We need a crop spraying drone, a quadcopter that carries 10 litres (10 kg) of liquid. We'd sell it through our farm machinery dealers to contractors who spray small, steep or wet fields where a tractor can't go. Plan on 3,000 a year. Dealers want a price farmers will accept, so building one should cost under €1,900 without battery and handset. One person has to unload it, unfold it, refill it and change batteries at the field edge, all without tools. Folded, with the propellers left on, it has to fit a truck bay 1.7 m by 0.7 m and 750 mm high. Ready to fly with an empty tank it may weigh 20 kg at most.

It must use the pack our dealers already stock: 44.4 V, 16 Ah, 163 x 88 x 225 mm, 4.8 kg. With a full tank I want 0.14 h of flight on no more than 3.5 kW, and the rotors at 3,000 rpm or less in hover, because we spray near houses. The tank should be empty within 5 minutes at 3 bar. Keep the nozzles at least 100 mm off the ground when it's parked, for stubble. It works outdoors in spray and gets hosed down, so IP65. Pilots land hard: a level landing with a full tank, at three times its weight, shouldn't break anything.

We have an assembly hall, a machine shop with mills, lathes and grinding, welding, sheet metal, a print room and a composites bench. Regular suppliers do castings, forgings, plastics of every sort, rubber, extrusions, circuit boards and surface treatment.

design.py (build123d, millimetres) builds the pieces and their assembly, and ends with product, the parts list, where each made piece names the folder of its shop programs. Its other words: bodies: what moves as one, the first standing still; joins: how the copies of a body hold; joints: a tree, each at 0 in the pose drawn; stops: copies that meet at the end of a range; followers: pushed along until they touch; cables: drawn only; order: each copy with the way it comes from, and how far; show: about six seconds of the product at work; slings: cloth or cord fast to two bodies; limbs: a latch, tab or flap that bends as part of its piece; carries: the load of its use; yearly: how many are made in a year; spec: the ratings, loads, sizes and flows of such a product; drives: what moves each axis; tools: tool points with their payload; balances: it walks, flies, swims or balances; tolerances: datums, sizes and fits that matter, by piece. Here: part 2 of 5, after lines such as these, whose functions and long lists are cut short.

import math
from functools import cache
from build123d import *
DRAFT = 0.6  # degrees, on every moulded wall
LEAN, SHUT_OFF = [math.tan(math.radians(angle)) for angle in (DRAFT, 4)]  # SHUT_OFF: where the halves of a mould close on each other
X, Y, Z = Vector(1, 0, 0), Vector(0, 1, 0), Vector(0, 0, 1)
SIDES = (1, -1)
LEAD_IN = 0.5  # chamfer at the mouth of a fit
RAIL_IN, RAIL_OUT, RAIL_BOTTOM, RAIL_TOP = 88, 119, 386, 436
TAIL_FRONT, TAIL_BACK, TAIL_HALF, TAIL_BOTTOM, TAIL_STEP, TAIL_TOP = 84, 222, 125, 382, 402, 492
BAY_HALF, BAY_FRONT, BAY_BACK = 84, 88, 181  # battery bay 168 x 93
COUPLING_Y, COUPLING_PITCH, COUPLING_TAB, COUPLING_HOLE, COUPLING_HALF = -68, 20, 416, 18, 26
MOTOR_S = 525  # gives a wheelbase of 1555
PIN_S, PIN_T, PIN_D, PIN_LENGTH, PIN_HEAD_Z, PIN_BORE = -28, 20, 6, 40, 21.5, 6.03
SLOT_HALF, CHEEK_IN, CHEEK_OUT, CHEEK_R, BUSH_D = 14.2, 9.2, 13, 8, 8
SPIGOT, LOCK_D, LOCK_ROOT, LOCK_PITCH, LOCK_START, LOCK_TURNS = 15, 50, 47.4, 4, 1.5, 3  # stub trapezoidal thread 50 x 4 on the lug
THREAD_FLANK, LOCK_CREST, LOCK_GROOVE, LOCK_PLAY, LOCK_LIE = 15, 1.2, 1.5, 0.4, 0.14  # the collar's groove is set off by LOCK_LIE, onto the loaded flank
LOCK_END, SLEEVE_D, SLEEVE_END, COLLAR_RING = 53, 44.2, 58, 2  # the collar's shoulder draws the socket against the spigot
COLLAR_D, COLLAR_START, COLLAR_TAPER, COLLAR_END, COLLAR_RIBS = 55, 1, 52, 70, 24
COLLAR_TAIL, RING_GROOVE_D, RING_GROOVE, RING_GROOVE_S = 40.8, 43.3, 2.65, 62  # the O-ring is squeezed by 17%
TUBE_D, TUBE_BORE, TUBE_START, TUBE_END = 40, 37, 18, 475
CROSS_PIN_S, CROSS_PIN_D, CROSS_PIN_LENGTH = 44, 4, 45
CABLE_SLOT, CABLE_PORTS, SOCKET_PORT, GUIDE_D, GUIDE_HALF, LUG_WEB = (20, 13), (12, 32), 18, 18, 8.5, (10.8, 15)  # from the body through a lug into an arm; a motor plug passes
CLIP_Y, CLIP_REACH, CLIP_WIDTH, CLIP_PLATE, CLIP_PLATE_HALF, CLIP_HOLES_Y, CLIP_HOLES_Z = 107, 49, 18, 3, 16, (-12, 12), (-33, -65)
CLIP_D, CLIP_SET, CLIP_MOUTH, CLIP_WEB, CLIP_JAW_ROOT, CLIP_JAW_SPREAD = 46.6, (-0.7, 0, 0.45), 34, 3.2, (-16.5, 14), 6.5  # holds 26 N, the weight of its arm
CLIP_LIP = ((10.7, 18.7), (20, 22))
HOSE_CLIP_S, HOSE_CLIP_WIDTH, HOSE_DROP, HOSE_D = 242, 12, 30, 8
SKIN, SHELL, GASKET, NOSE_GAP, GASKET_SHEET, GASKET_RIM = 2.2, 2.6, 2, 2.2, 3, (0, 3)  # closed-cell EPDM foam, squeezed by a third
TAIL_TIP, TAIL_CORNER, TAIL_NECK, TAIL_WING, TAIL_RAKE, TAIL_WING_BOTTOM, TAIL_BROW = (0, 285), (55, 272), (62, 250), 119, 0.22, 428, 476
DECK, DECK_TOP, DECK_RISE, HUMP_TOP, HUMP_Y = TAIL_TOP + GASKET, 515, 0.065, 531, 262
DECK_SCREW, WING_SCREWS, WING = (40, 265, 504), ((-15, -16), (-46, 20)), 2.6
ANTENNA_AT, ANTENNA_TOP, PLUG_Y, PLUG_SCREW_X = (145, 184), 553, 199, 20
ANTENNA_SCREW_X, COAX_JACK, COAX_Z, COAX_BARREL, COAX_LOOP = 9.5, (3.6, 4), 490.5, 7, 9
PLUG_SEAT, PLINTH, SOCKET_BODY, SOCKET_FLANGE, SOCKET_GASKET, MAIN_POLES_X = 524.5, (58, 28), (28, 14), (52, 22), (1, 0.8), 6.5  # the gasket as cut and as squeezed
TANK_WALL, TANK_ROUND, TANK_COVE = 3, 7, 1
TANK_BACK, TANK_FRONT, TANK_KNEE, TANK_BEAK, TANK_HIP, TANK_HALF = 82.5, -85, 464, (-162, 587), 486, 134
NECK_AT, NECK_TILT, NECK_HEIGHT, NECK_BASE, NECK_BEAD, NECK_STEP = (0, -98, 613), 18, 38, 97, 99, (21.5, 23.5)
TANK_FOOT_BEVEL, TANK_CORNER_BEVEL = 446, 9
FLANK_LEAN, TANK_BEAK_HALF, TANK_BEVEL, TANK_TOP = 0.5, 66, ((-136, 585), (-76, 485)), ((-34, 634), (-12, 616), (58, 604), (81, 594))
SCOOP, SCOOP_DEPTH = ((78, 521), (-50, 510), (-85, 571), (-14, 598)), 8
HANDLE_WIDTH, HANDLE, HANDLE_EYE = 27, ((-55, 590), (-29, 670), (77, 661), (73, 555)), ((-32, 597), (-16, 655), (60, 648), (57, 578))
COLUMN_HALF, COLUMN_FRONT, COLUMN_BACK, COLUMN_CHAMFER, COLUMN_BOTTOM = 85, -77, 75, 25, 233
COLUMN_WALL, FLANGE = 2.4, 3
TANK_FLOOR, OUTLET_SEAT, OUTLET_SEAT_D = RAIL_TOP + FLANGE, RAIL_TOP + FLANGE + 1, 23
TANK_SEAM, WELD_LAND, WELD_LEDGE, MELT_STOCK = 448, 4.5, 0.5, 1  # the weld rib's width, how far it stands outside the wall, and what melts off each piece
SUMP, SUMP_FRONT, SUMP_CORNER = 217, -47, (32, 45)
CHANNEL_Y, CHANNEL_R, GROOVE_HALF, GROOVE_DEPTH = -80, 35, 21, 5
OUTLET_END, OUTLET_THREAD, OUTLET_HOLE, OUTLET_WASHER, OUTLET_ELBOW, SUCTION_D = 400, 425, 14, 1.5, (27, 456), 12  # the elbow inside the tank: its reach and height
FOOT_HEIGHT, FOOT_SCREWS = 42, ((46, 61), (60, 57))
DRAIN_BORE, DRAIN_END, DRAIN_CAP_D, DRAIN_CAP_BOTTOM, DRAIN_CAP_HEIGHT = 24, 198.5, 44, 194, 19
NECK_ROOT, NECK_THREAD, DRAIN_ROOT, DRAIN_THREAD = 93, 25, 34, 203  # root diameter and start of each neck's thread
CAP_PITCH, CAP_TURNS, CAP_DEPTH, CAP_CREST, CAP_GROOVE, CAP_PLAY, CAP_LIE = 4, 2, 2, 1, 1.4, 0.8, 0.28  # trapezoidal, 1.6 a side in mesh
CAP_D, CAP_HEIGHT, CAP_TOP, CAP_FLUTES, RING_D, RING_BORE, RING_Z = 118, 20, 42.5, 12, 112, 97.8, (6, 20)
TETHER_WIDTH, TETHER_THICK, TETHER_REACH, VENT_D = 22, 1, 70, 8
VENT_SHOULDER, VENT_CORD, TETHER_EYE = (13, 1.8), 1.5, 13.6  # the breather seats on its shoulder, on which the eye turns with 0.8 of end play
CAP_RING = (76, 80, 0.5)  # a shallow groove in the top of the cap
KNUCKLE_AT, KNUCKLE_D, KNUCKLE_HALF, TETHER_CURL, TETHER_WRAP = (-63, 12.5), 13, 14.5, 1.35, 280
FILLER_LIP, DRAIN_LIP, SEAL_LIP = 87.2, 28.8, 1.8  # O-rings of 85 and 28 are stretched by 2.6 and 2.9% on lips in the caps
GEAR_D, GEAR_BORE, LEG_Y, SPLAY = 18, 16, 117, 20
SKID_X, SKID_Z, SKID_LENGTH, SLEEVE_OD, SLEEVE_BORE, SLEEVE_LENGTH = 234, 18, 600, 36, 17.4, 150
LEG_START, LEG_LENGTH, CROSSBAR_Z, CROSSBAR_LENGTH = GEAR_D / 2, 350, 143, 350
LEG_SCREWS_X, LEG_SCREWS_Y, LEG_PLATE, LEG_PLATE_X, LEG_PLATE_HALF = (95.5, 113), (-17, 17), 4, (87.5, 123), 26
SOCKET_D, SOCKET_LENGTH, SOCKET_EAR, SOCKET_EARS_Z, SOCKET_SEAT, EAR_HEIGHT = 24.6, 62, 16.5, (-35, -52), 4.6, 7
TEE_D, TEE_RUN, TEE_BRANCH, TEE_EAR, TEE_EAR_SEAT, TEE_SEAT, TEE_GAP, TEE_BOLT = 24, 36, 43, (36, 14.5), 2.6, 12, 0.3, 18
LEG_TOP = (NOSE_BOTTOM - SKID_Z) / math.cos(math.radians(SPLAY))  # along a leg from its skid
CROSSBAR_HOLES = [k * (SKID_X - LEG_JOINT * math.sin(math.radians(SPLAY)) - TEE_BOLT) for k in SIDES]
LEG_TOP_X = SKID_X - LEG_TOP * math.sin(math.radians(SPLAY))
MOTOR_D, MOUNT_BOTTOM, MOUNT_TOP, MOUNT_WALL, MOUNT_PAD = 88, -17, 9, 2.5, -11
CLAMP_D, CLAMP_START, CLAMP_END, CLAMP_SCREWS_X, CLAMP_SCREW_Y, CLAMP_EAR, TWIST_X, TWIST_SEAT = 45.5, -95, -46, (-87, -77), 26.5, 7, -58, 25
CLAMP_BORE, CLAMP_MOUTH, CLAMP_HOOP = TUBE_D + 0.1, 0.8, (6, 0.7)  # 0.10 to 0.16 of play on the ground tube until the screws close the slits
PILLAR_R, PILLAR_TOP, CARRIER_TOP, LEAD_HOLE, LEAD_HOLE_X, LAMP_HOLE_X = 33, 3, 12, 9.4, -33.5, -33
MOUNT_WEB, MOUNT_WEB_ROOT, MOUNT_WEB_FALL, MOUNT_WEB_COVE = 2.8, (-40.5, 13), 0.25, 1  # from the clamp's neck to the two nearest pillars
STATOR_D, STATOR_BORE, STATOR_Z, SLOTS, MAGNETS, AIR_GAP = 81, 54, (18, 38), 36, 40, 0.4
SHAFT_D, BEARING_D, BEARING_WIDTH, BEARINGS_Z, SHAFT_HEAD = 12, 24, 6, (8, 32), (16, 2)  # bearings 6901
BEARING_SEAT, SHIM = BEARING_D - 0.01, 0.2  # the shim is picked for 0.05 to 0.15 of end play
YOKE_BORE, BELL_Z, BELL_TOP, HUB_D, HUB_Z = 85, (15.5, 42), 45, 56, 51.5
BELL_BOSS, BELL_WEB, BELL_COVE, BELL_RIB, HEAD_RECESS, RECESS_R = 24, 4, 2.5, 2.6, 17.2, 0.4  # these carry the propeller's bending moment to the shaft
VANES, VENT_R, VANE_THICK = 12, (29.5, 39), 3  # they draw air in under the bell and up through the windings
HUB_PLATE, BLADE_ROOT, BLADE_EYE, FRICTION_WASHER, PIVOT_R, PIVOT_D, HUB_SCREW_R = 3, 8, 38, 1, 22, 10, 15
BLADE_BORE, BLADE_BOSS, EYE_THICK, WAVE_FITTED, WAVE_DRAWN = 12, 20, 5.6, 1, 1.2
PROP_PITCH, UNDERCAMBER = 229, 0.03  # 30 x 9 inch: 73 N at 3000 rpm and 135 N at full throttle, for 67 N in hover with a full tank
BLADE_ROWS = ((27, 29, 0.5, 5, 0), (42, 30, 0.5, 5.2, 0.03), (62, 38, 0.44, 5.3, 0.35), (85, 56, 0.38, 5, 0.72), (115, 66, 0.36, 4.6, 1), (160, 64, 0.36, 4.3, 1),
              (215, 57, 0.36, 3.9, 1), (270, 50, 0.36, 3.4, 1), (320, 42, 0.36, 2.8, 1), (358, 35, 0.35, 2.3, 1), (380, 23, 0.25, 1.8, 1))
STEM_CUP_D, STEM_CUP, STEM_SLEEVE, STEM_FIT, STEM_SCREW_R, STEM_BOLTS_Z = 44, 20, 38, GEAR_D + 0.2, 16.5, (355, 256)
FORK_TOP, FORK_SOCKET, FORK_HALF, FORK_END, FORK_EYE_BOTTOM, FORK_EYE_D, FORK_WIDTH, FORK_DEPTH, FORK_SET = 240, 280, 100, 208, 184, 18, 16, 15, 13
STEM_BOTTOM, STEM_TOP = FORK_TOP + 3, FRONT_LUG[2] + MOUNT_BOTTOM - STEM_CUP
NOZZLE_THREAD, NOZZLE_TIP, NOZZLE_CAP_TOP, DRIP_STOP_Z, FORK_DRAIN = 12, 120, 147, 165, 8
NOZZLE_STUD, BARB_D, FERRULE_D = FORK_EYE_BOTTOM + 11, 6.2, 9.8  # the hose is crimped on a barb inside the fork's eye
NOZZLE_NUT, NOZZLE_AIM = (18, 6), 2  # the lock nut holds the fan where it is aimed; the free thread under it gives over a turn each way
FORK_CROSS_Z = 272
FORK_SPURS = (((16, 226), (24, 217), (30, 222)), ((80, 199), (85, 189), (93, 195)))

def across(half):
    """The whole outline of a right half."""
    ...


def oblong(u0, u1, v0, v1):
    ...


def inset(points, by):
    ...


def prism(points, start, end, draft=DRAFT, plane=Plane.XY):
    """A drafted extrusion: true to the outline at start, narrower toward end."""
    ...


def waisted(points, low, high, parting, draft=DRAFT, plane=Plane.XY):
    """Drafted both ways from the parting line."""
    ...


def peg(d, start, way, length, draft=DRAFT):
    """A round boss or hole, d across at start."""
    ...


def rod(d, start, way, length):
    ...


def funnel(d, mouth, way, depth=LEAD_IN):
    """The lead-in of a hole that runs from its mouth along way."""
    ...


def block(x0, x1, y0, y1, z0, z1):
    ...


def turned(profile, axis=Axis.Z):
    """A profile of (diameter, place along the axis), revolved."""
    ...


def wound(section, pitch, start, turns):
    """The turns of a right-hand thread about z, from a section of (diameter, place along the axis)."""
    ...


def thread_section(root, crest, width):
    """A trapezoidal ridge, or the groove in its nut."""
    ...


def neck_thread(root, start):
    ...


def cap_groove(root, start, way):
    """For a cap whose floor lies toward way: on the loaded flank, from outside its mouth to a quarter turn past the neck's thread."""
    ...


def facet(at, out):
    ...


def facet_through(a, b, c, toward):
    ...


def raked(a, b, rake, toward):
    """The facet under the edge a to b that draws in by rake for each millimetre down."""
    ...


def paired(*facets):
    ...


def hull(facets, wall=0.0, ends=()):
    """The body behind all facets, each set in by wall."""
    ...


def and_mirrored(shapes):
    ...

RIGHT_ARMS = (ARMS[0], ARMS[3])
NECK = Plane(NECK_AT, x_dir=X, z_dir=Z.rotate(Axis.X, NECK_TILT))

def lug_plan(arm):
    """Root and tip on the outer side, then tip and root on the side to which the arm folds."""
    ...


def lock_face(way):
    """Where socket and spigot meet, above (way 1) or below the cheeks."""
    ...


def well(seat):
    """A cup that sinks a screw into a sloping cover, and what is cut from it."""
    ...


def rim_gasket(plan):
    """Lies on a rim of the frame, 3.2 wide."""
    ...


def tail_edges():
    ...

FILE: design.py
def rear_deck_form(wall=0.0):
    back, flank, wing = tail_edges()
    under = [facet((0, 0, DECK - wall), -Z)]
    skirt = lambda edge, toward: raked(*edge, -0.03, toward)
    top = facet((0, BAY_FRONT, DECK_TOP), Z - Y * DECK_RISE)
    sides = paired(facet((TAIL_HALF, 0, DECK), X + Z * 0.03), facet((TAIL_HALF - 10, BAY_FRONT, DECK_TOP), (1, -DECK_RISE * 0.8, 0.8)), skirt(wing, Y))
    deck = hull([top, *sides, facet((0, TAIL_FRONT, DECK), -Y + Z * 0.03), facet((0, TAIL_NECK[1] + 1, DECK), Y + Z * 0.03)], wall, under)
    round_tail = [*paired(skirt(back, Y), skirt(flank, X), facet((TAIL_NECK[0], 0, DECK), X + Z * 0.03)), facet((0, 216, 524), -Y + Z * 0.6)]
    hump = hull([*round_tail, facet((0, HUMP_Y, HUMP_TOP), Z - Y * 0.1), facet((0, HUMP_Y, HUMP_TOP), Y + Z * 0.5), *paired(facet((55, 0, HUMP_TOP), X + Z * 0.9))], wall, under)
    lip = hull([*round_tail, facet((0, 274, 508), Z + Y * 0.2)], wall, under)
    bay = prism(inset(oblong(-BAY_HALF - 0.6, BAY_HALF + 0.6, 60, BAY_BACK + 0.6), -wall), DECK - 5, HUMP_TOP + 5, -1)
    lamp_recess = prism(inset(oblong(-27, 27, HUMP_Y - 3, 300), -wall), 512 - wall, HUMP_TOP + 5, -6)
    return deck + hump + lip - bay - lamp_recess


def plinth(wall=0.0):
    """The battery socket sits on it, so that water runs off."""
    wide, deep = PLINTH
    return prism(inset(oblong(-wide / 2, wide / 2, PLUG_Y - deep / 2, PLUG_Y + deep / 2), wall), PLUG_SEAT - wall, DECK_TOP, -3)


@cache
def make_rear_deck():
    arm, (x, y, z) = RIGHT_ARMS[1], DECK_SCREW
    root, tip, corner, heel = inset(lug_plan(arm), 1)
    cup, cuts = well((x, y, z))
    with BuildPart() as deck:
        add(rear_deck_form())
        # Wings over the lugs
        add(and_mirrored([prism([(TAIL_HALF - 8, root[1]), tip, corner, heel, (TAIL_HALF - 8, heel[1])], DECK, DECK + WING, 3)]))
        add(rear_deck_form(SKIN), mode=Mode.SUBTRACT)
        # A wall comes down on the rear run of the gasket and shuts the power compartment
        wall = prism(oblong(-TAIL_HALF, TAIL_HALF, TAIL_BACK - 1.1 - SKIN, TAIL_BACK - 1.1), DECK, HUMP_TOP, -DRAFT)
        add([shape & rear_deck_form(SKIN / 2) & hull([facet((0, 0, DECK), -Z)]) for shape in (wall, *and_mirrored([cup]))])
        add(plinth() - rear_deck_form(SKIN / 2))
        (wide, deep), under = SOCKET_BODY, PLUG_SEAT - SKIN - 1
        add([plinth(SKIN), block(-wide / 2 - 0.5, wide / 2 + 0.5, PLUG_Y - deep / 2 - 0.5, PLUG_Y + deep / 2 + 0.5, under, PLUG_SEAT + 1)], mode=Mode.SUBTRACT)
        holes = [rod(3.3, arm.at(s, t, DECK - arm.z - 1), Z, 5) for s, t in WING_SCREWS] + [rod(8.3, (*ANTENNA_AT, DECK - 1), Z, 5), rod(3.6, (PLUG_SCREW_X, PLUG_Y, PLUG_SEAT - 3), Z, 4)]
        holes += [rod(3.4, (ANTENNA_AT[0] + k * ANTENNA_SCREW_X, ANTENNA_AT[1], DECK - 1), Z, 5) for k in SIDES]
        add(and_mirrored(holes + cuts), mode=Mode.SUBTRACT)
    return deck.part


DECK_GASKET_PLAN = across([(BAY_HALF + 0.6, BAY_BACK + 0.6), (BAY_HALF + 0.6, TAIL_FRONT + 0.6), (TAIL_HALF - 0.6, TAIL_FRONT + 0.6), (TAIL_HALF - 0.6, TAIL_BACK - 0.6)])


@cache
def make_deck_gasket():
    return rim_gasket(DECK_GASKET_PLAN)


# ---------------------------------------------------------------- Tank

def tank_flanks():
    """The flank of the shoulder, the skirt under it, and the bevels at the skirt's foot and rear corner."""
    flank = facet((TANK_HALF, TANK_FRONT, TANK_HIP), X + Z * FLANK_LEAN)
    on_skirt = lambda y, z: Vector(TANK_HALF - 0.04 * (y - TANK_FRONT) - 0.16 * (TANK_HIP - z), y, z)
    return flank, facet(flank.origin, (1, 0.04, -0.16)), facet(on_skirt(0, TANK_FOOT_BEVEL), (1, 0.04, -0.7)), facet(on_skirt(TANK_BACK - TANK_CORNER_BEVEL - 3, TANK_KNEE), (1, 1, -0.16))


@cache
def tank_form(wall=0.0):
    """As it is blown, with a floor. Built small by TANK_ROUND and grown again, which rounds every outer edge."""
    flank, skirt, _, corner = tank_flanks()
    on_flank = lambda y, z, depth=0: Vector(TANK_HALF - depth * math.hypot(1, FLANK_LEAN) - (z - TANK_HIP) * FLANK_LEAN, y, z)
    bevel = facet_through(*[on_flank(*p) for p in TANK_BEVEL], (TANK_BEAK_HALF, *TANK_BEAK), X)
    common = [*paired(flank, bevel, skirt, corner), facet((0, 0, TANK_FLOOR), -Z), facet((0, TANK_BACK, 0), Y), NECK]
    slope = lambda a, b, toward: facet_through((0, *a), (1, *a), (0, *b), toward)
    front = hull([*common, slope((TANK_FRONT, TANK_KNEE), TANK_BEAK, -Y), facet((0, *TANK_BEAK), (0, -1, 0.6)), slope(*TANK_TOP[:2], Z)], TANK_ROUND)
    rear = hull([*common, facet((0, TANK_FRONT, 0), -Y), slope(*TANK_TOP[1:3], Z), slope(*TANK_TOP[2:], Z)], TANK_ROUND)
    # A scoop in each flank, open to the rear and the top
    rim = [on_flank(*p, SCOOP_DEPTH) for p in SCOOP]
    banks = [facet(a, flank.z_dir.cross(b - a).normalized() - flank.z_dir * 1.5) for a, b in zip(rim, rim[1:])]
    scoop = hull([facet(rim[0], -flank.z_dir), *banks], -TANK_ROUND)
    with BuildPart() as grip:
        with BuildSketch(Plane.YZ) as loop:
            Polygon(*inset(HANDLE, wall), align=None)
            fillet(loop.vertices(), 16 - wall)
            with BuildSketch(mode=Mode.PRIVATE) as eye:
                Polygon(*inset(HANDLE_EYE, -wall), align=None)
                fillet(eye.vertices(), 4 + wall)
            add(eye.sketch, mode=Mode.SUBTRACT)
        extrude(amount=HANDLE_WIDTH / 2 - wall, both=True)
        fillet(grip.faces().filter_by(Axis.X).edges(), 5 - wall)
    with BuildPart() as form:
        add((front + rear - scoop - scoop.mirror(Plane.YZ)).offset_3d([], TANK_ROUND - wall, kind=Kind.ARC))
        filler = [(NECK_BASE - 2 * wall, -8), (NECK_BASE - 2 * wall, NECK_STEP[0] - 0.4 * wall), (NECK_ROOT - 2 * wall, NECK_STEP[1] - 0.4 * wall), (NECK_ROOT - 2 * wall, NECK_HEIGHT + wall)]
        add([grip.part, NECK * turned([(0, -8), *filler, (0, NECK_HEIGHT + wall)])])
        fillet(form.edges(Select.NEW), TANK_COVE + wall)
        if not wall:  # the thread, and the bead over which the tether ring snaps
            bead = turned([(NECK_BASE - 1, RING_Z[1] - 0.1), (NECK_BEAD, RING_Z[1] + 0.3), (NECK_BEAD, RING_Z[1] + 0.6), (NECK_BASE - 1, NECK_STEP[0] + 0.3)])
            add([NECK * turn for turn in (bead, *neck_thread(NECK_ROOT, NECK_THREAD))])
    return form.part


@cache
def make_tank():
    with BuildPart() as tank:
        add(tank_form())
        add(tank_form(TANK_WALL), mode=Mode.SUBTRACT)
        split(bisect_by=Plane.XY.offset(TANK_SEAM - MELT_STOCK))  # the floor goes with its pinch-off, and leaves an even, faced edge to weld
    return tank.part


def column_form(wall=0.0):
    a, c, (x, y) = COLUMN_HALF, COLUMN_CHAMFER, SUMP_CORNER
    plan = across([(a - c, COLUMN_FRONT), (a, COLUMN_FRONT + c), (a, -GROOVE_HALF - 3), (a - GROOVE_DEPTH, -GROOVE_HALF + 2), (a - GROOVE_DEPTH, GROOVE_HALF - 2), (a, GROOVE_HALF + 3), (a, COLUMN_BACK - c), (a - c, COLUMN_BACK)])
    with BuildPart() as form:
        add(prism(inset(plan, wall), TANK_FLOOR, SUMP + wall, 0.55))
        fillet([e for e in form.edges() if e.length > 200], 5)
        add(peg(2 * (CHANNEL_R + wall), (0, CHANNEL_Y, TANK_FLOOR), -Z, 230, -0.55), mode=Mode.SUBTRACT)
        # The corners stop short, for the feet
        steps = [oblong(-99, 99, -99, SUMP_FRONT), oblong(x, 99, y, 99), oblong(-99, -x, y, 99)]
        add([prism(inset(step, -wall), COLUMN_BOTTOM + wall, SUMP - 1, -8) for step in steps], mode=Mode.SUBTRACT)
    return form.part


def pan_form(wall, floor):
    """The pan on top of the column, which is the floor of the tank. Its rim is the weld rib, and follows the tank's wall all round."""
    ends = [facet((0, y, TANK_SEAM), Y * k - Z * 2 * LEAN) for y, k in ((TANK_BACK, 1), (TANK_FRONT, -1))]
    small = hull([*paired(*tank_flanks()[1:]), *ends], TANK_ROUND, [facet((0, 0, RAIL_TOP - 8), -Z), facet((0, 0, TANK_SEAM + 8), Z)])
    return small.offset_3d([], TANK_ROUND + WELD_LEDGE - wall, kind=Kind.ARC) & block(-200, 200, -200, 200, floor, TANK_SEAM + MELT_STOCK)


# No two-part blow mould draws both the channel and the handle, so the column is moulded apart, and the rim of its pan is hot-plate welded to the tank's wall
# Nests hold the walls in line, the welder closes to fixed stops, the outer bead is shaved, and each tank is leak-tested
@cache
def make_tank_column():
    feet = [(i * x, k * y - 1, COLUMN_BOTTOM) for x, y in FOOT_SCREWS for i in SIDES for k in SIDES]
    with BuildPart() as column:
        add(pan_form(0, RAIL_TOP))  # lies on the rails
        room = pan_form(WELD_LAND, TANK_FLOOR)
        add(room.fillet(1.5, room.edges().group_by(Axis.Z)[0]), mode=Mode.SUBTRACT)
        add(peg(OUTLET_SEAT_D, (0, COUPLING_Y, OUTLET_SEAT), -Z, 2, -5))  # a moulded seat for the outlet's washer
        add([column_form(), rod(DRAIN_ROOT, (0, 0, SUMP + 1), -Z, SUMP + 1 - DRAIN_END), *neck_thread(DRAIN_ROOT, DRAIN_THREAD)])
        add([column_form(COLUMN_WALL), peg(DRAIN_ROOT - 2 * COLUMN_WALL, (0, 0, SUMP + 4), -Z, SUMP + 4 - DRAIN_END - TANK_WALL)], mode=Mode.SUBTRACT)
        add([peg(6.7, Vector(at) + Z * 11, -Z, 10, -DRAFT) for at in feet])
        add([*[peg(2.3, at, Z, 9) for at in feet], rod(DRAIN_BORE, (0, 0, DRAIN_END), Z, TANK_WALL), peg(OUTLET_HOLE + 0.4, (0, COUPLING_Y, RAIL_TOP), Z, OUTLET_SEAT - RAIL_TOP)], mode=Mode.SUBTRACT)
    return column.part


FOOT_PLAN = [(37, 49), (81, 49), (81, 51), (59, 73), (37, 73)]


def make_tank_foot(hand):
    plan = [(hand * x, y) for x, y in FOOT_PLAN]
    with BuildPart() as foot:
        add(prism(plan, -FOOT_HEIGHT, 0))
        add(prism(inset(plan[:2] + plan[3:], 2.2), -FOOT_HEIGHT, -2.5), mode=Mode.SUBTRACT)
        with Locations(*[(hand * x, y) for x, y in FOOT_SCREWS]):
            Hole(1.65)
    return foot.part


def make_right_tank_foot():
    return make_tank_foot(1)


def make_left_tank_foot():
    return make_tank_foot(-1)


def filler_cap_blank():
    """The cap before its thread is cut."""
    low, under, bore = CAP_TOP - CAP_HEIGHT, CAP_TOP - 2.5, NECK_ROOT + CAP_PLAY
    inner, outer, sunk = CAP_RING
    with BuildPart() as cap:
        add(turned([(VENT_D, CAP_TOP), (inner, CAP_TOP), (inner + sunk, CAP_TOP - sunk), (outer - sunk, CAP_TOP - sunk), (outer, CAP_TOP), (CAP_D - 4, CAP_TOP), (CAP_D - 0.6, CAP_TOP - 1.7), (CAP_D, low), (CAP_D - 5.6, low), (CAP_D - 6.2, under), (bore + 8.6, under), (bore + 8.2, low),
                    (bore + 3.2, low), (bore + 0.2, low + 1.5), (bore - 0.15, under), (FILLER_LIP, under), (FILLER_LIP, under - SEAL_LIP), (FILLER_LIP - 3.2, under - SEAL_LIP), (FILLER_LIP - 3.4, under),
                    (VENT_D + 4.2, under), (VENT_D + 4, under - 4), (VENT_D, under - 4)]))
        add([Rot(0, 0, 360 * (k + 0.5) / CAP_FLUTES) * peg(44, (CAP_D / 2 + 20.4, 0, low - 1), Z, CAP_HEIGHT + 2, -DRAFT) for k in range(CAP_FLUTES)], mode=Mode.SUBTRACT)
    return cap.part


@cache
def make_filler_cap():
    with BuildPart() as cap:
        add(filler_cap_blank())
        add(cap_groove(NECK_ROOT, NECK_THREAD, 1), mode=Mode.SUBTRACT)
    return cap.part


def ring_slots(length):
    """The windows in both sides of the tether ring, from the room between its walls outward."""
    with BuildPart() as slot:
        with BuildSketch(Plane.YZ.offset(RING_D / 2 - 8)):
            with Locations((0, sum(RING_Z) / 2 - 1)):
                SlotOverall(29, 4.6)
        extrude(amount=length)
        add(rod(RING_D - 5.5, (0, 0, 0), Z, 30), mode=Mode.SUBTRACT)
    return and_mirrored([slot.part])

def knuckle_ears(hole=3.4):
    """Two ears on the tether ring, between which the strap turns on a screw. The slides of the windows draw their outer sides."""
    with BuildPart() as ear:
        with BuildSketch(Plane.YZ.offset(TETHER_WIDTH / 2 + 0.5)):
            with Locations(KNUCKLE_AT):
                Circle(KNUCKLE_D / 2)
                Rectangle(-KNUCKLE_AT[0] - RING_D / 2 + 4, KNUCKLE_D, align=(Align.MIN, Align.CENTER))
                Circle(hole / 2, mode=Mode.SUBTRACT)
        extrude(amount=KNUCKLE_HALF - TETHER_WIDTH / 2 - 0.5)
        add([rod(RING_D - 2, (0, 0, 0), Z, 30), prism(oblong(0, TETHER_WIDTH / 2 + 0.5, -80, 0), RING_Z[0], 30, -DRAFT)], mode=Mode.SUBTRACT)
    return and_mirrored([ear.part])


@cache
def make_tether_ring():
    low, high = RING_Z
    with BuildPart() as ring:
        add(turned([(RING_BORE, high), (RING_D - 0.3, high), (RING_D, low), (RING_D - 3.6, low), (RING_D - 3.9, high - 2), (RING_BORE + 4.6, high - 2), (RING_BORE + 4.3, low), (NECK_BEAD + 0.2, low)]))
        add(knuckle_ears())
        add(ring_slots(12), mode=Mode.SUBTRACT)
    return ring.part


TETHER_BEND = (CAP_TOP - KNUCKLE_AT[1] + TETHER_CURL) / 2


@cache
def make_tether():
    low = CAP_TOP - 2 * TETHER_BEND
    with BuildPart() as tether:
        with BuildSketch(Plane.YZ):
            with Locations((-TETHER_REACH, low + TETHER_BEND)):
                Circle(TETHER_BEND + TETHER_THICK)
                Circle(TETHER_BEND, mode=Mode.SUBTRACT)
                Rectangle(40, 60, align=(Align.MIN, Align.CENTER), mode=Mode.SUBTRACT)
            with Locations((-TETHER_REACH, CAP_TOP)):
                Rectangle(TETHER_REACH, TETHER_THICK, align=Align.MIN)
            with Locations((-TETHER_REACH, low - TETHER_THICK)):
                Rectangle(TETHER_REACH + KNUCKLE_AT[0], TETHER_THICK, align=Align.MIN)
        extrude(amount=TETHER_WIDTH / 2, both=True)
        with BuildSketch(Plane.XZ.offset(-KNUCKLE_AT[0])):  # the tail is curled tight round its screw
            with Locations((0, low - TETHER_THICK / 2)):
                Rectangle(TETHER_WIDTH, TETHER_THICK)
        revolve(axis=Axis((0, *KNUCKLE_AT), X), revolution_arc=TETHER_WRAP)
        add(rod(TETHER_WIDTH, (0, 0, CAP_TOP), Z, TETHER_THICK))
        add(rod(TETHER_EYE, (0, 0, CAP_TOP), Z, TETHER_THICK), mode=Mode.SUBTRACT)
    return tether.part


def drain_cap_blank():
    """The cap before its thread is cut. The O-ring is stretched on a lip on its floor."""
    high, bore = DRAIN_CAP_HEIGHT, DRAIN_ROOT + CAP_PLAY
    with BuildPart() as cap:
        add(turned([(0, 0), (DRAIN_CAP_D - 2.5, 0), (DRAIN_CAP_D - 0.45, 1), (DRAIN_CAP_D, high), (bore + 3.2, high), (bore + 0.2, high - 1.5), (bore - 0.15, 2.5),
                    (DRAIN_LIP, 2.5), (DRAIN_LIP, 2.5 + SEAL_LIP), (DRAIN_LIP - 2.6, 2.5 + SEAL_LIP), (DRAIN_LIP - 2.7, 2.5), (0, 2.5)]))
        add([Rot(0, 0, 36 * k) * peg(14, (DRAIN_CAP_D / 2 + 6.2, 0, high + 1), -Z, high + 3, -1) for k in range(10)], mode=Mode.SUBTRACT)
    return cap.part


@cache
def make_drain_cap():
    with BuildPart() as cap:
        add(drain_cap_blank())
        add(cap_groove(DRAIN_ROOT, DRAIN_THREAD - DRAIN_CAP_BOTTOM, -1), mode=Mode.SUBTRACT)
    return cap.part


# ---------------------------------------------------------------- Arms

def cheek_gap(wide):
    """The room between a socket's cheeks, wider the way its slide draws."""
    half = CHEEK_IN - (SPIGOT - PIN_S + CHEEK_R) * LEAN
    return prism(oblong(-wide, wide, -half, half), SPIGOT, -70, -DRAFT, Plane.YZ)


@cache
def make_arm_socket():
    mouth = (SLEEVE_END - TUBE_START) * 2 * LEAN
    with BuildPart() as socket:
        add(turned([(0, SPIGOT), (LOCK_ROOT, SPIGOT), (LOCK_ROOT, LOCK_END), (SLEEVE_D, LOCK_END), (SLEEVE_D - 0.2, SLEEVE_END),
                    (TUBE_D + 0.1 + mouth, SLEEVE_END), (TUBE_D + 0.1, TUBE_START), (0, TUBE_START)], Axis.X))
        for way in SIDES:
            split(bisect_by=lock_face(way))
        cheek = prism([(SPIGOT + 1, -12), (SPIGOT + 1, 18), (-2, 18), (PIN_S + 2.5, PIN_T + 7.5), (PIN_S - 4.5, PIN_T - 6.5)], CHEEK_IN - 1, CHEEK_OUT)
        upper = cheek + peg(2 * CHEEK_R, (PIN_S, PIN_T, CHEEK_IN - 1), Z, CHEEK_OUT - CHEEK_IN + 1) - cheek_gap(40)
        add([upper, upper.mirror(Plane.XY)])
        add(peg(SOCKET_PORT, (SPIGOT, 0, 0), X, 5, -DRAFT), mode=Mode.SUBTRACT)
        add([rod(BUSH_D, (PIN_S, PIN_T, -20), Z, 40), rod(CROSS_PIN_D, (CROSS_PIN_S, 0, -30), Z, 60)], mode=Mode.SUBTRACT)
        add([funnel(BUSH_D, (PIN_S, PIN_T, k * CHEEK_OUT), Z * -k) for k in SIDES], mode=Mode.SUBTRACT)
    return socket.part


COLLAR_BORE, COLLAR_NECK, COLLAR_GROOVE = LOCK_ROOT + LOCK_PLAY, SLEEVE_D + 0.6, LOCK_START - LOCK_PITCH + LOCK_LIE


def collar_blank():
    """The collar before it is turned inside."""
    outside = COLLAR_D - 2 * LEAN * (COLLAR_TAPER - COLLAR_START)
    with BuildPart() as collar:
        add(turned([(COLLAR_BORE, COLLAR_START), (COLLAR_D, COLLAR_START), (outside, COLLAR_TAPER), (TUBE_D + 6, COLLAR_END), (COLLAR_TAIL, COLLAR_END), (COLLAR_TAIL + 0.2, SLEEVE_END + 1.5),
                    (COLLAR_NECK - 0.15, SLEEVE_END + 0.5), (COLLAR_NECK, LOCK_END), (COLLAR_BORE, LOCK_END)]))
        rib = prism(oblong(COLLAR_D / 2 - 1.4, COLLAR_D / 2 + 1, -1.6, 1.6), COLLAR_START, COLLAR_TAPER - 6)
        add([Rot(0, 0, 360 * (k + 0.5) / COLLAR_RIBS) * rib for k in range(COLLAR_RIBS)])
    return collar.part


@cache
def make_lock_collar():
    """An O-ring in its tail drags on the tube: the collar doesn't work loose, and stays where it is left when undone."""
    with BuildPart() as collar:
        add(collar_blank())
        add(wound(thread_section(LOCK_ROOT, LOCK_D + LOCK_PLAY, LOCK_GROOVE), LOCK_PITCH, COLLAR_GROOVE, LOCK_TURNS + 2), mode=Mode.SUBTRACT)
        add(rod(RING_GROOVE_D, (0, 0, RING_GROOVE_S), Z, RING_GROOVE), mode=Mode.SUBTRACT)
    return collar.part


@cache
def make_arm_tube():
    with BuildPart() as tube:
        with BuildSketch(Plane.YZ.offset(TUBE_START)):
            Circle(TUBE_D / 2)
            Circle(TUBE_BORE / 2, mode=Mode.SUBTRACT)
        extrude(amount=TUBE_END - TUBE_START)
        chamfer(tube.edges().filter_by(GeomType.CIRCLE).group_by(SortBy.RADIUS)[-1], LEAD_IN)
        add([rod(CROSS_PIN_D, (CROSS_PIN_S, 0, -30), Z, 60), rod(4.2, (MOTOR_S + TWIST_X, 0, 0), Z, 30)], mode=Mode.SUBTRACT)
    return tube.part


def hoop(outside, bore, width, at=(0, 0, 0), way=Y):
    """A moulded ring about way, drafted to both sides of its middle."""
    return [peg(outside, at, way * k, width / 2) for k in SIDES], [peg(bore, at, way * k, width / 2 + 1, -DRAFT) for k in SIDES]


def strut(a, b, thick):
    side = (Vector(b) - Vector(a)).normalized().cross(Z) * (thick / 2)
    return [tuple(p)[:2] for p in (Vector(a) + side, Vector(b) + side, Vector(b) - side, Vector(a) - side)]


def clip_holes():
    return [peg(3.4, (-CLIP_REACH - 2, y, z), X, CLIP_PLATE + 2.5) for y in CLIP_HOLES_Y for z in CLIP_HOLES_Z]


@cache
def make_arm_clip():
    """The jaws thicken toward their roots. The one that faces the other arm's collar is thinner and shorter."""
    half, middle, front = CLIP_WIDTH / 2, sum(CLIP_HOLES_Z) / 2, CLIP_PLATE - CLIP_REACH
    top, bottom = CLIP_HOLES_Z[0] + 5, CLIP_HOLES_Z[1] - 5
    (ring, _), (_, bore) = hoop(CLIP_D, TUBE_D, CLIP_WIDTH, CLIP_SET), hoop(CLIP_D, TUBE_D + 0.3, CLIP_WIDTH)
    reach = math.sqrt((TUBE_D + 0.3) ** 2 - CLIP_MOUTH**2)
    with BuildPart() as clip:
        webs = [strut((front - 1, top - 3), (-20.5, 4), CLIP_WEB), strut((front - 1, middle - 3), (-17.5, -12), CLIP_WEB)]
        add(ring + [waisted(web, -half, half, 0, plane=Plane.XZ) for web in webs])
        add(bore + [waisted([(0, 0), (2 * reach, -2 * CLIP_MOUTH), (2 * reach, 2 * CLIP_MOUTH)], -half - 1, half + 1, 0, -DRAFT, Plane.XZ)], mode=Mode.SUBTRACT)
        add([waisted(strut(*[(x, k * z) for x, z in CLIP_LIP], 2.6), -half, half, 0, plane=Plane.XZ) for k in SIDES])  # lead-in lips
        plate = waisted(oblong(-CLIP_REACH - 1, front, bottom, top), -CLIP_PLATE_HALF, CLIP_PLATE_HALF, 0, plane=Plane.XZ)
        add(plate.split(facet((-CLIP_REACH, 0, middle), X - Z * LEAN)))
        add(clip_holes(), mode=Mode.SUBTRACT)
    return clip.part


HOSE_CLIP_EAR = Rot(55, 0, 0) * Pos(0, 0, -TUBE_D / 2 - 6.5)


@cache
def make_hose_clip():
    half = HOSE_CLIP_WIDTH / 2
    ring, bore = hoop(TUBE_D + 5, TUBE_D, HOSE_CLIP_WIDTH, way=X)
    eye, hose = hoop(HOSE_D + 4.6, HOSE_D + 0.4, HOSE_CLIP_WIDTH, (0, 0, -HOSE_DROP), X)
    bar = lambda points, draft=DRAFT, more=0: waisted(points, -half - more, half + more, 0, draft, Plane.YZ)
    with BuildPart() as clip:
        add(ring + eye + [bar(oblong(-2, 2, 5 - HOSE_DROP, -TUBE_D / 2 - 1)), HOSE_CLIP_EAR * bar(oblong(-3.8, 3.8, -4.5, 5.5))])
        add(bore + hose + [bar(oblong(-3.2, 3.2, -HOSE_DROP - 9, -HOSE_DROP), -DRAFT, 1), HOSE_CLIP_EAR * bar(oblong(-0.8, 0.8, -6, 8), -DRAFT, 1)], mode=Mode.SUBTRACT)
        add(HOSE_CLIP_EAR * rod(3.4, (0, -5, 0), Y, 10), mode=Mode.SUBTRACT)
    return clip.part


# ---------------------------------------------------------------- Propulsion

PILLARS = [Vector(PILLAR_R, 0).rotate(Axis.Z, 45 + 90 * k) for k in range(4)]
STEM_SCREWS = [Vector(STEM_SCREW_R, 0).rotate(Axis.Z, 45 + 90 * k) for k in range(4)]
HUB_SCREWS = [Vector(k * PIVOT_R, 0) for k in SIDES] + [Vector(0, k * HUB_SCREW_R) for k in SIDES]
TUBE_STOP, PILOT_D = TUBE_END - MOTOR_S, MOTOR_D - 2 * MOUNT_WALL - 0.4


def mount_room(grow=0.0):
    return peg(MOTOR_D - 2 * MOUNT_WALL + 2 * grow, (0, 0, MOUNT_TOP + 0.01), -Z, MOUNT_TOP - MOUNT_BOTTOM - MOUNT_WALL + grow, 1)


def mount_slide_cuts(more=0):
    """The clamp's slits and the cable way into the housing."""
    slits = [prism(oblong(k * 15, k * 36, -0.8, 0.8), CLAMP_SCREWS_X[1] + 14, CLAMP_START - 1 - more, -DRAFT, Plane.YZ) for k in SIDES]
    return [*slits, prism(oblong(-11, 11, -10, 5), TUBE_STOP - 2, -37, DRAFT, Plane.YZ)]


def mount_web(pillar):
    """Carries a side of the neck on to a pillar, and so the rotor's moment into the stator carrier. Its top passes under the carrier's pilot and the pillar's face."""
    x, y = MOUNT_WEB_ROOT
    root = Vector(x, math.copysign(y, pillar.Y))
    way = (pillar - root).normalized()
    web = prism(strut(root - way * 2, pillar, MOUNT_WEB), MOUNT_TOP - 2, MOUNT_BOTTOM + 1, -1.5)
    return web.split(facet(pillar - way * 5 + Z * (PILLAR_TOP - 0.5), Z + way * MOUNT_WEB_FALL), keep=Keep.BOTTOM) & mount_room(1.2)


@cache
def make_motor_mount():
    with BuildPart() as mount:
        add([peg(MOTOR_D, (0, 0, 0), Z, MOUNT_TOP, 1), peg(MOTOR_D, (0, 0, 0), -Z, -MOUNT_BOTTOM, 1)])
        barrel = rod(CLAMP_D, (CLAMP_START, 0, 0), X, CLAMP_END - CLAMP_START)
        add(barrel & hull([facet((CLAMP_END, 0, 0), X + Z * k * 0.02) for k in SIDES]))
        (wide, high), root = CLAMP_HOOP, CLAMP_D - 1  # a hoop runs round the clamp from each screw
        add([turned([(root, x - wide / 2 - 0.7), (CLAMP_D + 2 * high, x - wide / 2), (CLAMP_D + 2 * high, x + wide / 2), (root, x + wide / 2 + 0.7)], Axis.X) for x in CLAMP_SCREWS_X])
        add(waisted(oblong(CLAMP_END - 2, -39, -14.5, 14.5), MOUNT_BOTTOM + 3, MOUNT_TOP - 1, 0, 1))
        add([waisted(oblong(CLAMP_START + 1.5, CLAMP_SCREWS_X[1] + 6, k * 19, k * (CLAMP_SCREW_Y + 5)), -CLAMP_EAR, CLAMP_EAR - 2, 0, 1) for k in SIDES])
        add([peg(8, (TWIST_X, 0, TWIST_SEAT), -Z, 4, -1), waisted(oblong(MOTOR_D / 2 - 2, MOTOR_D / 2 + 2, -3, 3), MOUNT_BOTTOM + 5, MOUNT_TOP - 1, 0, 1)])
        add(mount_room(), mode=Mode.SUBTRACT)
        # Pad that cools the controller, and the pillars under the stator carrier
        add([peg(48, (0, 0, MOUNT_PAD), -Z, 4, -3), *[peg(9, p + Z * PILLAR_TOP, -Z, PILLAR_TOP - MOUNT_BOTTOM - 1, -1) for p in PILLARS]])
        add([mount_web(p) for p in PILLARS if p.X < 0])
        fillet(mount.edges(Select.NEW).filter_by(lambda e: e.bounding_box().size.Z > 10), MOUNT_WEB_COVE)
        add([peg(4.9, p + Z * PILLAR_TOP, -Z, 21) for p in PILLARS] + [peg(3, (LAMP_HOLE_X, 0, MOUNT_BOTTOM), Z, 3, -1)], mode=Mode.SUBTRACT)
        add([rod(CLAMP_BORE, (CLAMP_START, 0, 0), X, TUBE_STOP - CLAMP_START), funnel(CLAMP_BORE, (CLAMP_START, 0, 0), X, CLAMP_MOUTH), *mount_slide_cuts()], mode=Mode.SUBTRACT)
        holes = [rod(3, p + Z * MOUNT_BOTTOM, Z, 7) for p in STEM_SCREWS] + [rod(4, (TWIST_X, 0, 15), Z, 12)]
        add(holes + [rod(d, (x, k * CLAMP_SCREW_Y, 0), way, 8) for x in CLAMP_SCREWS_X for k in SIDES for d, way in ((4.5, Z), (4, -Z))], mode=Mode.SUBTRACT)
    return mount.part


@cache
def make_stator_carrier():
    """Seats all round on the rim of the mount, on thermal compound: that shuts the controller's housing and passes the stator's heat to it.
    Rim and pillars are cut in one set-up on each piece, and the mount's thin floor gives the last hundredths."""
    (low, high), (seat, top) = BEARINGS_Z, STATOR_Z
    with BuildPart() as carrier:
        add(turned([(BEARING_D + 0.6, low), (30, low), (30.2, MOUNT_TOP), (PILOT_D - 4, MOUNT_TOP), (PILOT_D - 3.8, MOUNT_TOP - 2), (PILOT_D - 0.2, MOUNT_TOP - 2), (PILOT_D, MOUNT_TOP), (MOTOR_D, MOUNT_TOP), (MOTOR_D - 0.1, CARRIER_TOP),
                    (STATOR_BORE + 3.2, CARRIER_TOP), (STATOR_BORE + 3, seat), (STATOR_BORE, seat), (STATOR_BORE, top - 0.5), (STATOR_BORE - 1, top), (49.5, top), (48.5, CARRIER_TOP), (31, CARRIER_TOP), (30, top),
                    (BEARING_D + 0.6, top), (BEARING_SEAT, top - 0.3), (BEARING_SEAT, high), (21.6, high), (21, low + BEARING_WIDTH), (BEARING_SEAT, low + BEARING_WIDTH), (BEARING_SEAT, low + 0.3)]))
        add([peg(9, p + Z * PILLAR_TOP, Z, MOUNT_TOP - PILLAR_TOP + 1, -1) for p in PILLARS])
        add([rod(4, p, Z, CARRIER_TOP) for p in PILLARS] + [rod(LEAD_HOLE, (LEAD_HOLE_X, 0, MOUNT_TOP), Z, CARRIER_TOP - MOUNT_TOP)], mode=Mode.SUBTRACT)
    return carrier.part


BELL_SPIGOT, BELL_BORE = YOKE_BORE - 0.1, SHAFT_D - 0.03


@cache
def make_bell_cap():
    nose, under, head, web = STATOR_Z[1], BELL_Z[1], HUB_Z - SHAFT_HEAD[1], HUB_Z - BELL_WEB
    boss_root, wall_root, recess = (BELL_BOSS + 0.6, web), (HUB_D - 6.4, web), (HEAD_RECESS, head)
    with BuildPart() as cap:
        add(turned([(BELL_BORE + 0.6, nose), (15.5, nose), (15.6, nose + 1.5), (BELL_BOSS, nose + 1.5), boss_root, wall_root, (HUB_D - 6, under), (80, under), (80.2, under - 2.5), (BELL_SPIGOT - 0.6, under - 2.5), (BELL_SPIGOT, under - 2.2),
                    (BELL_SPIGOT, under), (MOTOR_D, under), (MOTOR_D - 0.1, BELL_TOP - 1), (MOTOR_D - 2, BELL_TOP), (HUB_D + 0.4, BELL_TOP), (HUB_D, HUB_Z), (HEAD_RECESS + 0.2, HUB_Z), recess, (BELL_BORE, head), (BELL_BORE, nose + 0.3)]))
        for (d, z), radius in ((boss_root, BELL_COVE), (wall_root, 1.5), (recess, RECESS_R)):
            fillet(cap.edges().filter_by(GeomType.CIRCLE).sort_by(lambda e: abs(2 * e.radius - d) + abs(e.arc_center.Z - z))[0], radius)
        # Bosses for the hub's screws, and ribs from the shaft's boss to the pivots and the wall
        add([peg(9, p + Z * (under + 0.5), Z, HUB_Z - under - 2, -1) for p in HUB_SCREWS])
        rib = prism(oblong(BELL_BOSS / 2 - 1, HUB_D / 2 - 2, -BELL_RIB / 2, BELL_RIB / 2), under + 1, web + 1, -2)
        add([Rot(0, 0, turn) * rib for turn in (0, 45, 135, 180, 225, 315)])
        add([rod(5, p + Z * under, Z, HUB_Z - under) for p in HUB_SCREWS], mode=Mode.SUBTRACT)
        # Vents, and a vane between each two
        inner, outer = VENT_R
        vent = prism(inset([(r, k * r * math.tan(math.pi / VANES)) for r, k in ((inner - 2, -1), (outer + 1.5, -1), (outer + 1.5, 1), (inner - 2, 1))], VANE_THICK / 2 + 0.4), under, BELL_TOP + 1, -2)
        vane = prism(oblong(HUB_D / 2 - 1, outer + 3, -VANE_THICK / 2, VANE_THICK / 2), BELL_TOP - 0.5, HUB_Z - 2, 2).split(facet((outer + 3, 0, BELL_TOP + 1), Z + X * 0.25), keep=Keep.BOTTOM)
        add([Rot(0, 0, 360 * (k + 0.5) / VANES) * vent for k in range(VANES)], mode=Mode.SUBTRACT)
        add([Rot(0, 0, 360 * k / VANES) * vane for k in range(VANES)])
    return cap.part


SHAFT_THREAD = (5, 10, 14)  # size, tapped, drilled


@cache
def make_motor_shaft():
    d, _, drilled = SHAFT_THREAD
    low, head = BEARINGS_Z[0] + SHIM, HUB_Z - SHAFT_HEAD[1]
    with BuildPart() as shaft:
        add(turned([(d, low), (SHAFT_D - 1, low), (SHAFT_D, low + 0.5), (SHAFT_D, head), (SHAFT_HEAD[0], head), (SHAFT_HEAD[0], HUB_Z), (0, HUB_Z),
                    (0, low + drilled), (4.2, low + drilled - 1.26), (4.2, low + SHAFT_THREAD[1]), (d, low + SHAFT_THREAD[1])]))
    return shaft.part


@cache
def make_stator():
    low, high = STATOR_Z
    with BuildPart() as stator:
        with BuildSketch(Plane.XY.offset(low)):
            Circle(STATOR_D / 2)
            with PolarLocations(STATOR_D / 2, SLOTS, 180 / SLOTS):
                Rectangle(19, 1.4, mode=Mode.SUBTRACT)
            Circle(STATOR_BORE / 2 + 0.03, mode=Mode.SUBTRACT)
        extrude(amount=high - low)
        add([Rot(0, 0, 360 * k / SLOTS) * block(31.5, 39, -2.3, 2.3, low - 3, high + 3) for k in range(SLOTS)])  # coils
    return stator.part


@cache
def make_magnet_ring():
    thick = (YOKE_BORE - STATOR_D) / 2 - AIR_GAP
    with BuildPart() as ring:
        with BuildSketch(Plane.XY.offset(BELL_Z[0])):
            Circle(MOTOR_D / 2)
            Circle(YOKE_BORE / 2, mode=Mode.SUBTRACT)
        extrude(amount=BELL_Z[1] - BELL_Z[0])
        with BuildSketch(Plane.XY.offset(STATOR_Z[0])):  # magnets
            with PolarLocations(YOKE_BORE / 2, MAGNETS):
                Rectangle(2 * thick, 5, align=Align.CENTER)
            Circle(MOTOR_D / 2 - 1, mode=Mode.INTERSECT)
        extrude(amount=STATOR_Z[1] - STATOR_Z[0])
    return ring.part


@cache
def make_hub_plate():
    with BuildPart() as plate:
        with BuildSketch():
            Polygon((PIVOT_R + 22, 0), (0, HUB_SCREW_R + 9), (-PIVOT_R - 22, 0), (0, -HUB_SCREW_R - 9), align=None)
            fillet(vertices(), 10)
            with Locations(*HUB_SCREWS):
                Circle(2.75, mode=Mode.SUBTRACT)
        extrude(amount=HUB_PLATE)
    return plate.part


def blade_chords(hand):
    """Leading edge, trailing edge, thickness and the arch of the underside at each row, from the pivot."""
    rows = []
    for r, chord, ahead, thick, twist in BLADE_ROWS:
        angle = twist * math.atan(PROP_PITCH / (2 * math.pi * r))
        wide, rise, sink = chord * math.cos(angle), chord * math.sin(angle) / 2, thick / 2 - 0.5
        rows.append((Vector(r - PIVOT_R, hand * wide * ahead, rise - sink), Vector(r - PIVOT_R, hand * wide * (ahead - 1), -rise - sink), thick, UNDERCAMBER * chord * twist))
    return rows


def make_blade(hand):
    sections, spacing = [], [0, 0.13, 0.36, 0.68, 1]
    for lead, trail, thick, arch in blade_chords(hand):
        line = [lead + (trail - lead) * u + Z * (4 * arch * u * (1 - u)) for u in (0, 0.1, 0.33, 0.66, 1)]
        back, face = [p + Z * (0.5 + (thick - 1) * h) for p, h in zip(line, (0.05, 0.65, 1, 0.7, 0))], [p - Z * 0.5 for p in line]
        sections.append(Wire([Edge.make_spline(back, parameters=spacing), Edge.make_line(back[-1], face[-1]), Edge.make_spline(face, parameters=spacing), Edge.make_line(face[0], back[0])]))
    with BuildPart() as blade:
        add([Solid.make_loft(sections), peg(BLADE_EYE, (0, 0, -EYE_THICK / 2), Z, EYE_THICK, 1), *[peg(BLADE_BOSS, (0, 0, 0), Z * k, BLADE_ROOT / 2, 1) for k in SIDES]])
        Hole(BLADE_BORE / 2)
        add(funnel(BLADE_BORE, (0, 0, BLADE_ROOT / 2), -Z), mode=Mode.SUBTRACT)
    return blade.part


@cache
def make_ccw_blade():
    return make_blade(1)


@cache
def make_cw_blade():
    return make_blade(-1)


# ---------------------------------------------------------------- Landing gear

def nut_trap(at, way):
    """Takes an M3 nut or the head of its screw."""
    plane = Plane(at, x_dir=X, z_dir=way)
    return prism([(3.3 * math.cos(k * math.pi / 3), 3.3 * math.sin(k * math.pi / 3)) for k in range(6)], 0, 5, -DRAFT, plane)


LEG_PLATE_PLANE = Plane((0, 0, 0), x_dir=X.rotate(Axis.Y, SPLAY), z_dir=Z.rotate(Axis.Y, SPLAY))
SOCKET_STOP = LEG_START + LEG_LENGTH - LEG_TOP
SOCKET_VENT = GEAR_BORE - 0.6


def socket_slit(more=0):
    return prism(oblong(5, SOCKET_EAR + 7, -0.7, 0.7), SOCKET_EARS_Z[0] + 8, -SOCKET_LENGTH - 1 - more, -DRAFT)


@cache
def make_leg_socket():
    plate, (u0, u1) = LEG_PLATE_PLANE, (x - LEG_TOP_X for x in LEG_PLATE_X)
    edges = [(plate.x_dir * u0, -plate.x_dir), (plate.x_dir * u1, plate.x_dir), (-plate.z_dir * (LEG_PLATE + 17 * LEAN), -plate.z_dir)]
    shoulder = SOCKET_STOP + (GEAR_D - SOCKET_VENT) / 2 * math.tan(math.radians(31))
    with BuildPart() as socket:
        add(hull([facet(at, out + Y * k * LEAN) for at, out in edges for k in SIDES] + [facet(Y * k * LEG_PLATE_HALF, Y * k) for k in SIDES] + [plate]))
        add(rod(SOCKET_D, (0, 0, 8), -Z, SOCKET_LENGTH + 8))
        for k in SIDES:
            gusset = prism(oblong(-1.4, 1.4, -26, -1), k * 9.5, k * (LEG_PLATE_HALF - 1), plane=Plane.XZ)
            add(plate * Pos(sum(LEG_SCREWS_X) / 2 - LEG_TOP_X, 0) * gusset.split(facet((0, -k * (LEG_PLATE_HALF - 1), -4.5), Y * -k * 1.3 - Z), keep=Keep.BOTTOM))
            add([peg(9.4, (SOCKET_EAR, 0, z), Y * k, EAR_HEIGHT) for z in SOCKET_EARS_Z])
            add([prism(oblong(10, SOCKET_EAR, z - 4.4, z + 4.4), 0, k * (SOCKET_SEAT - 0.5), plane=Plane.XZ) for z in SOCKET_EARS_Z])
        split(bisect_by=plate, keep=Keep.BOTTOM)
        add(turned([(0, -SOCKET_LENGTH), (GEAR_D + 1, -SOCKET_LENGTH), (GEAR_D, 1 - SOCKET_LENGTH), (GEAR_D, SOCKET_STOP), (SOCKET_VENT, shoulder), (SOCKET_VENT + 0.7, 8), (0, 8)]), mode=Mode.SUBTRACT)
        add([socket_slit(), *[nut_trap((SOCKET_EAR, k * SOCKET_SEAT, z), Y * k) for z in SOCKET_EARS_Z for k in SIDES]], mode=Mode.SUBTRACT)
        add([peg(3.3, (SOCKET_EAR, 0, z), Y * k, 6, -DRAFT) for z in SOCKET_EARS_Z for k in SIDES], mode=Mode.SUBTRACT)
        add([rod(4.6, plate.from_local_coords((x - LEG_TOP_X, y, 1)), -plate.z_dir, LEG_PLATE + 2) for x in LEG_SCREWS_X for y in LEG_SCREWS_Y], mode=Mode.SUBTRACT)
    return socket.part


TEE_EARS = {k: Vector(TEE_EAR[0], k * TEE_EAR[1]) for k in SIDES}


def make_tee_half(angle, bolt, pilots):
    """Half of a clamp whose branch runs along x, with a through bolt at bolt. The ears named in pilots take the screws' threads, the others their heads."""
    run, half = X.rotate(Axis.Z, angle), TEE_RUN / 2
    with BuildPart() as tee:
        add(Rot(0, 0, angle) * turned([(0, -half), (GEAR_D - 1, -half), (TEE_D, 0.8 - half), (TEE_D, half - 0.8), (GEAR_D - 1, half), (0, half)], Axis.X))
        add(turned([(0, 0), (TEE_D - 0.4, 0), (TEE_D - 0.4, TEE_BRANCH - 0.8), (GEAR_D - 1, TEE_BRANCH), (0, TEE_BRANCH)], Axis.X))
        add([peg(9.4, at + Z * EAR_HEIGHT, -Z, EAR_HEIGHT, -DRAFT) for at in TEE_EARS.values()] + [peg(9.4, (bolt, 0, TEE_SEAT + 2), -Z, 7, -DRAFT)])
        add([rod(GEAR_D, run * -30, run, 60), rod(GEAR_D, (0, 0, 0), X, 60)], mode=Mode.SUBTRACT)
        add([nut_trap((bolt, 0, TEE_SEAT), Z), peg(3.3, (bolt, 0, 0), Z, TEE_SEAT + 1, -DRAFT)], mode=Mode.SUBTRACT)
        for k, at in TEE_EARS.items():
            add(peg(2.45, at, Z, EAR_HEIGHT + 1) if k in pilots else [rod(3.3, at, Z, TEE_EAR_SEAT), peg(6.2, at + Z * TEE_EAR_SEAT, Z, 7, -DRAFT)], mode=Mode.SUBTRACT)
        split(bisect_by=Plane.XY.offset(TEE_GAP))
    return tee.part


@cache
def make_skid_tee_half():
    return make_tee_half(90, 0, [-1])


# The crossbar's tee is in halves like the skid's, as no slide draws at its angle
@cache
def make_right_crossbar_tee_half():
    return make_tee_half(90 - SPLAY, TEE_BOLT, [])


@cache
def make_left_crossbar_tee_half():
    return make_tee_half(90 + SPLAY, TEE_BOLT, SIDES)


def gear_tube(start, end, holes=(), outside=GEAR_D, bore=GEAR_BORE):
    with BuildPart() as tube:
        with BuildSketch(Plane.XY.offset(start)):
            Circle(outside / 2)
            Circle(bore / 2, mode=Mode.SUBTRACT)
        extrude(amount=end - start)
        for z in holes:
            add(rod(3.4, (0, -outside, z), Y, 2 * outside), mode=Mode.SUBTRACT)
    return tube.part


@cache
def make_leg():
    return gear_tube(LEG_START, LEG_START + LEG_LENGTH)


@cache
def make_crossbar():
    return gear_tube(-CROSSBAR_LENGTH / 2, CROSSBAR_LENGTH / 2, CROSSBAR_HOLES)


@cache
def make_skid():
    return gear_tube(2 - SKID_LENGTH / 2, SKID_LENGTH / 2 - 2, (-LEG_Y, LEG_Y))


@cache
def make_skid_sleeve():
    return gear_tube(0, SLEEVE_LENGTH, (), SLEEVE_OD, SLEEVE_BORE)


# ---------------------------------------------------------------- Spray forks

STEM_CUP_TOP = STEM_TOP + STEM_CUP


@cache
def make_stem():
    with BuildPart() as stem:
        add(gear_tube(STEM_BOTTOM, STEM_TOP, STEM_BOLTS_Z))
        add(rod(3.4, (-20, 0, FORK_CROSS_Z), X, 40), mode=Mode.SUBTRACT)
    return stem.part


@cache
def make_stem_mount():
    low = STEM_TOP - STEM_SLEEVE
    with BuildPart() as mount:
        add(turned([(STEM_CUP_D - 5, STEM_CUP_TOP), (STEM_CUP_D, STEM_CUP_TOP), (STEM_CUP_D - 0.45, STEM_TOP), (TEE_D, STEM_TOP), (TEE_D - 0.85, low), (STEM_FIT + 0.82, low), (STEM_FIT, STEM_TOP),
                    (GEAR_BORE - 2, STEM_TOP), (GEAR_BORE - 1.9, STEM_TOP + 2.8), (STEM_CUP_D - 5.4, STEM_TOP + 2.8)]))
        add([peg(7, p + Z * STEM_CUP_TOP, -Z, STEM_CUP - 1, -DRAFT) for p in STEM_SCREWS])
        add([peg(3.7, p + Z * STEM_CUP_TOP, -Z, STEM_CUP) for p in STEM_SCREWS] + [rod(3.4, (0, -20, STEM_BOLTS_Z[0]), Y, 40)], mode=Mode.SUBTRACT)
    return mount.part


def fork_roof(drop=0.0, reach=130):
    """All that lies under the top of the fork."""
    return prism(across([(16, FORK_TOP - drop), (FORK_HALF - 10, FORK_END - drop), (reach, FORK_END - drop), (reach, 150)]), -50, 50, 0, Plane.XZ)

@cache
def make_fork():
    strip = lambda x0, x1, half: [(x, FORK_SET * x / FORK_HALF + k * half) for x, k in ((x0, -1), (x1, -1), (x1, 1), (x0, 1))]
    with BuildPart() as fork:
        under = fork_roof(FORK_DEPTH - 0.5, 140).cut(*[prism(list(spur), -60, 60, 0, Plane.XZ) for spur in FORK_SPURS])
        add(and_mirrored([prism(strip(4, FORK_HALF - 2, FORK_WIDTH / 2), FORK_TOP, FORK_EYE_BOTTOM) & (fork_roof() - under)]))
        add([peg(TEE_D, (0, 0, FORK_TOP), Z, FORK_SOCKET - FORK_TOP), peg(TEE_D, (0, 0, FORK_TOP), -Z, FORK_DEPTH)])
        # Both arms are channels that open downward
        channel = prism(strip(TEE_D / 2 + 0.5, FORK_HALF - FORK_EYE_D / 2 - 0.6, FORK_WIDTH / 2 - 3.4), FORK_TOP, FORK_EYE_BOTTOM, -DRAFT) & fork_roof(3.2)
        add([*and_mirrored([channel]), peg(GEAR_D, (0, 0, FORK_TOP), -Z, 20, -DRAFT)], mode=Mode.SUBTRACT)
        add([peg(FORK_EYE_D, (k * FORK_HALF, FORK_SET, FORK_END), -Z, FORK_END - FORK_EYE_BOTTOM) for k in SIDES])
        add([peg(STEM_FIT, (0, 0, STEM_BOTTOM), Z, 40, -DRAFT), rod(FORK_DRAIN, (0, 0, FORK_TOP), Z, 4), rod(3.4, (0, -20, STEM_BOLTS_Z[1]), Y, 40), rod(3.4, (-20, 0, FORK_CROSS_Z), X, 40)], mode=Mode.SUBTRACT)
        add([rod(NOZZLE_THREAD, (k * FORK_HALF, FORK_SET, FORK_EYE_BOTTOM), Z, 25) for k in SIDES], mode=Mode.SUBTRACT)
    return fork.part


NOZZLE_SHOULDER = FORK_EYE_BOTTOM - NOZZLE_NUT[1] - NOZZLE_AIM


@cache
def make_nozzle():
    low, top = NOZZLE_CAP_TOP - 8, FORK_END
    with BuildPart() as nozzle:
        add(turned([(0, low), (14, low), (14, NOZZLE_CAP_TOP), (17, NOZZLE_CAP_TOP), (17, NOZZLE_SHOULDER), (NOZZLE_THREAD, NOZZLE_SHOULDER), (NOZZLE_THREAD, NOZZLE_STUD),
                    (BARB_D, NOZZLE_STUD), (BARB_D, NOZZLE_STUD + 1), (BARB_D - 1, NOZZLE_STUD + 1), (BARB_D - 1, top - 8), (BARB_D, top - 8), (BARB_D - 1, top - 4), (BARB_D, top - 4), (BARB_D - 1, top), (0, top)]))
        # Diaphragm drip stop
        add(Pos(0, 0, DRIP_STOP_Z) * turned([(0, 0), (20, 0), (20, 11), (30, 12), (32, 15), (32, 22), (27, 27), (17, 34), (12, 37), (0, 37)], Axis.X))
        add([Pos(0, 0, DRIP_STOP_Z) * Rot(60 * k, 0, 0) * prism([(14, 13), (14, 16.8), (24, 16.8), (33, 10), (33, 6)], -1, 1, 0, Plane.XZ) for k in range(6)])
        add(rod(4, (0, 0, low), Z, 70), mode=Mode.SUBTRACT)
    return nozzle.part


@cache
def make_hose_ferrule():
    low, top = NOZZLE_STUD, FORK_END - 1
    return turned([(BARB_D, low), (FERRULE_D, low), (FERRULE_D, top), (HOSE_D, top), (HOSE_D, low + 0.6), (BARB_D, low + 0.6)])


@cache
def make_nozzle_cap():
    top, tip = NOZZLE_CAP_TOP, NOZZLE_TIP
    with BuildPart() as cap:
        add(turned([(14, top), (23, top), (23, top - 14), (17, top - 17), (15, tip + 3), (11, tip), (1.5, tip), (4, top - 8), (14, top - 8)]))
        add(and_mirrored([prism([(10, top - 1), (13.5, top - 2), (13.5, top - 9), (10, top - 18), (7, top - 18)], -2, 2, 0, Plane.XZ)]))  # bayonet wings
    return cap.part


TEE_PORT, TEE_HOLE = 18, 8.5
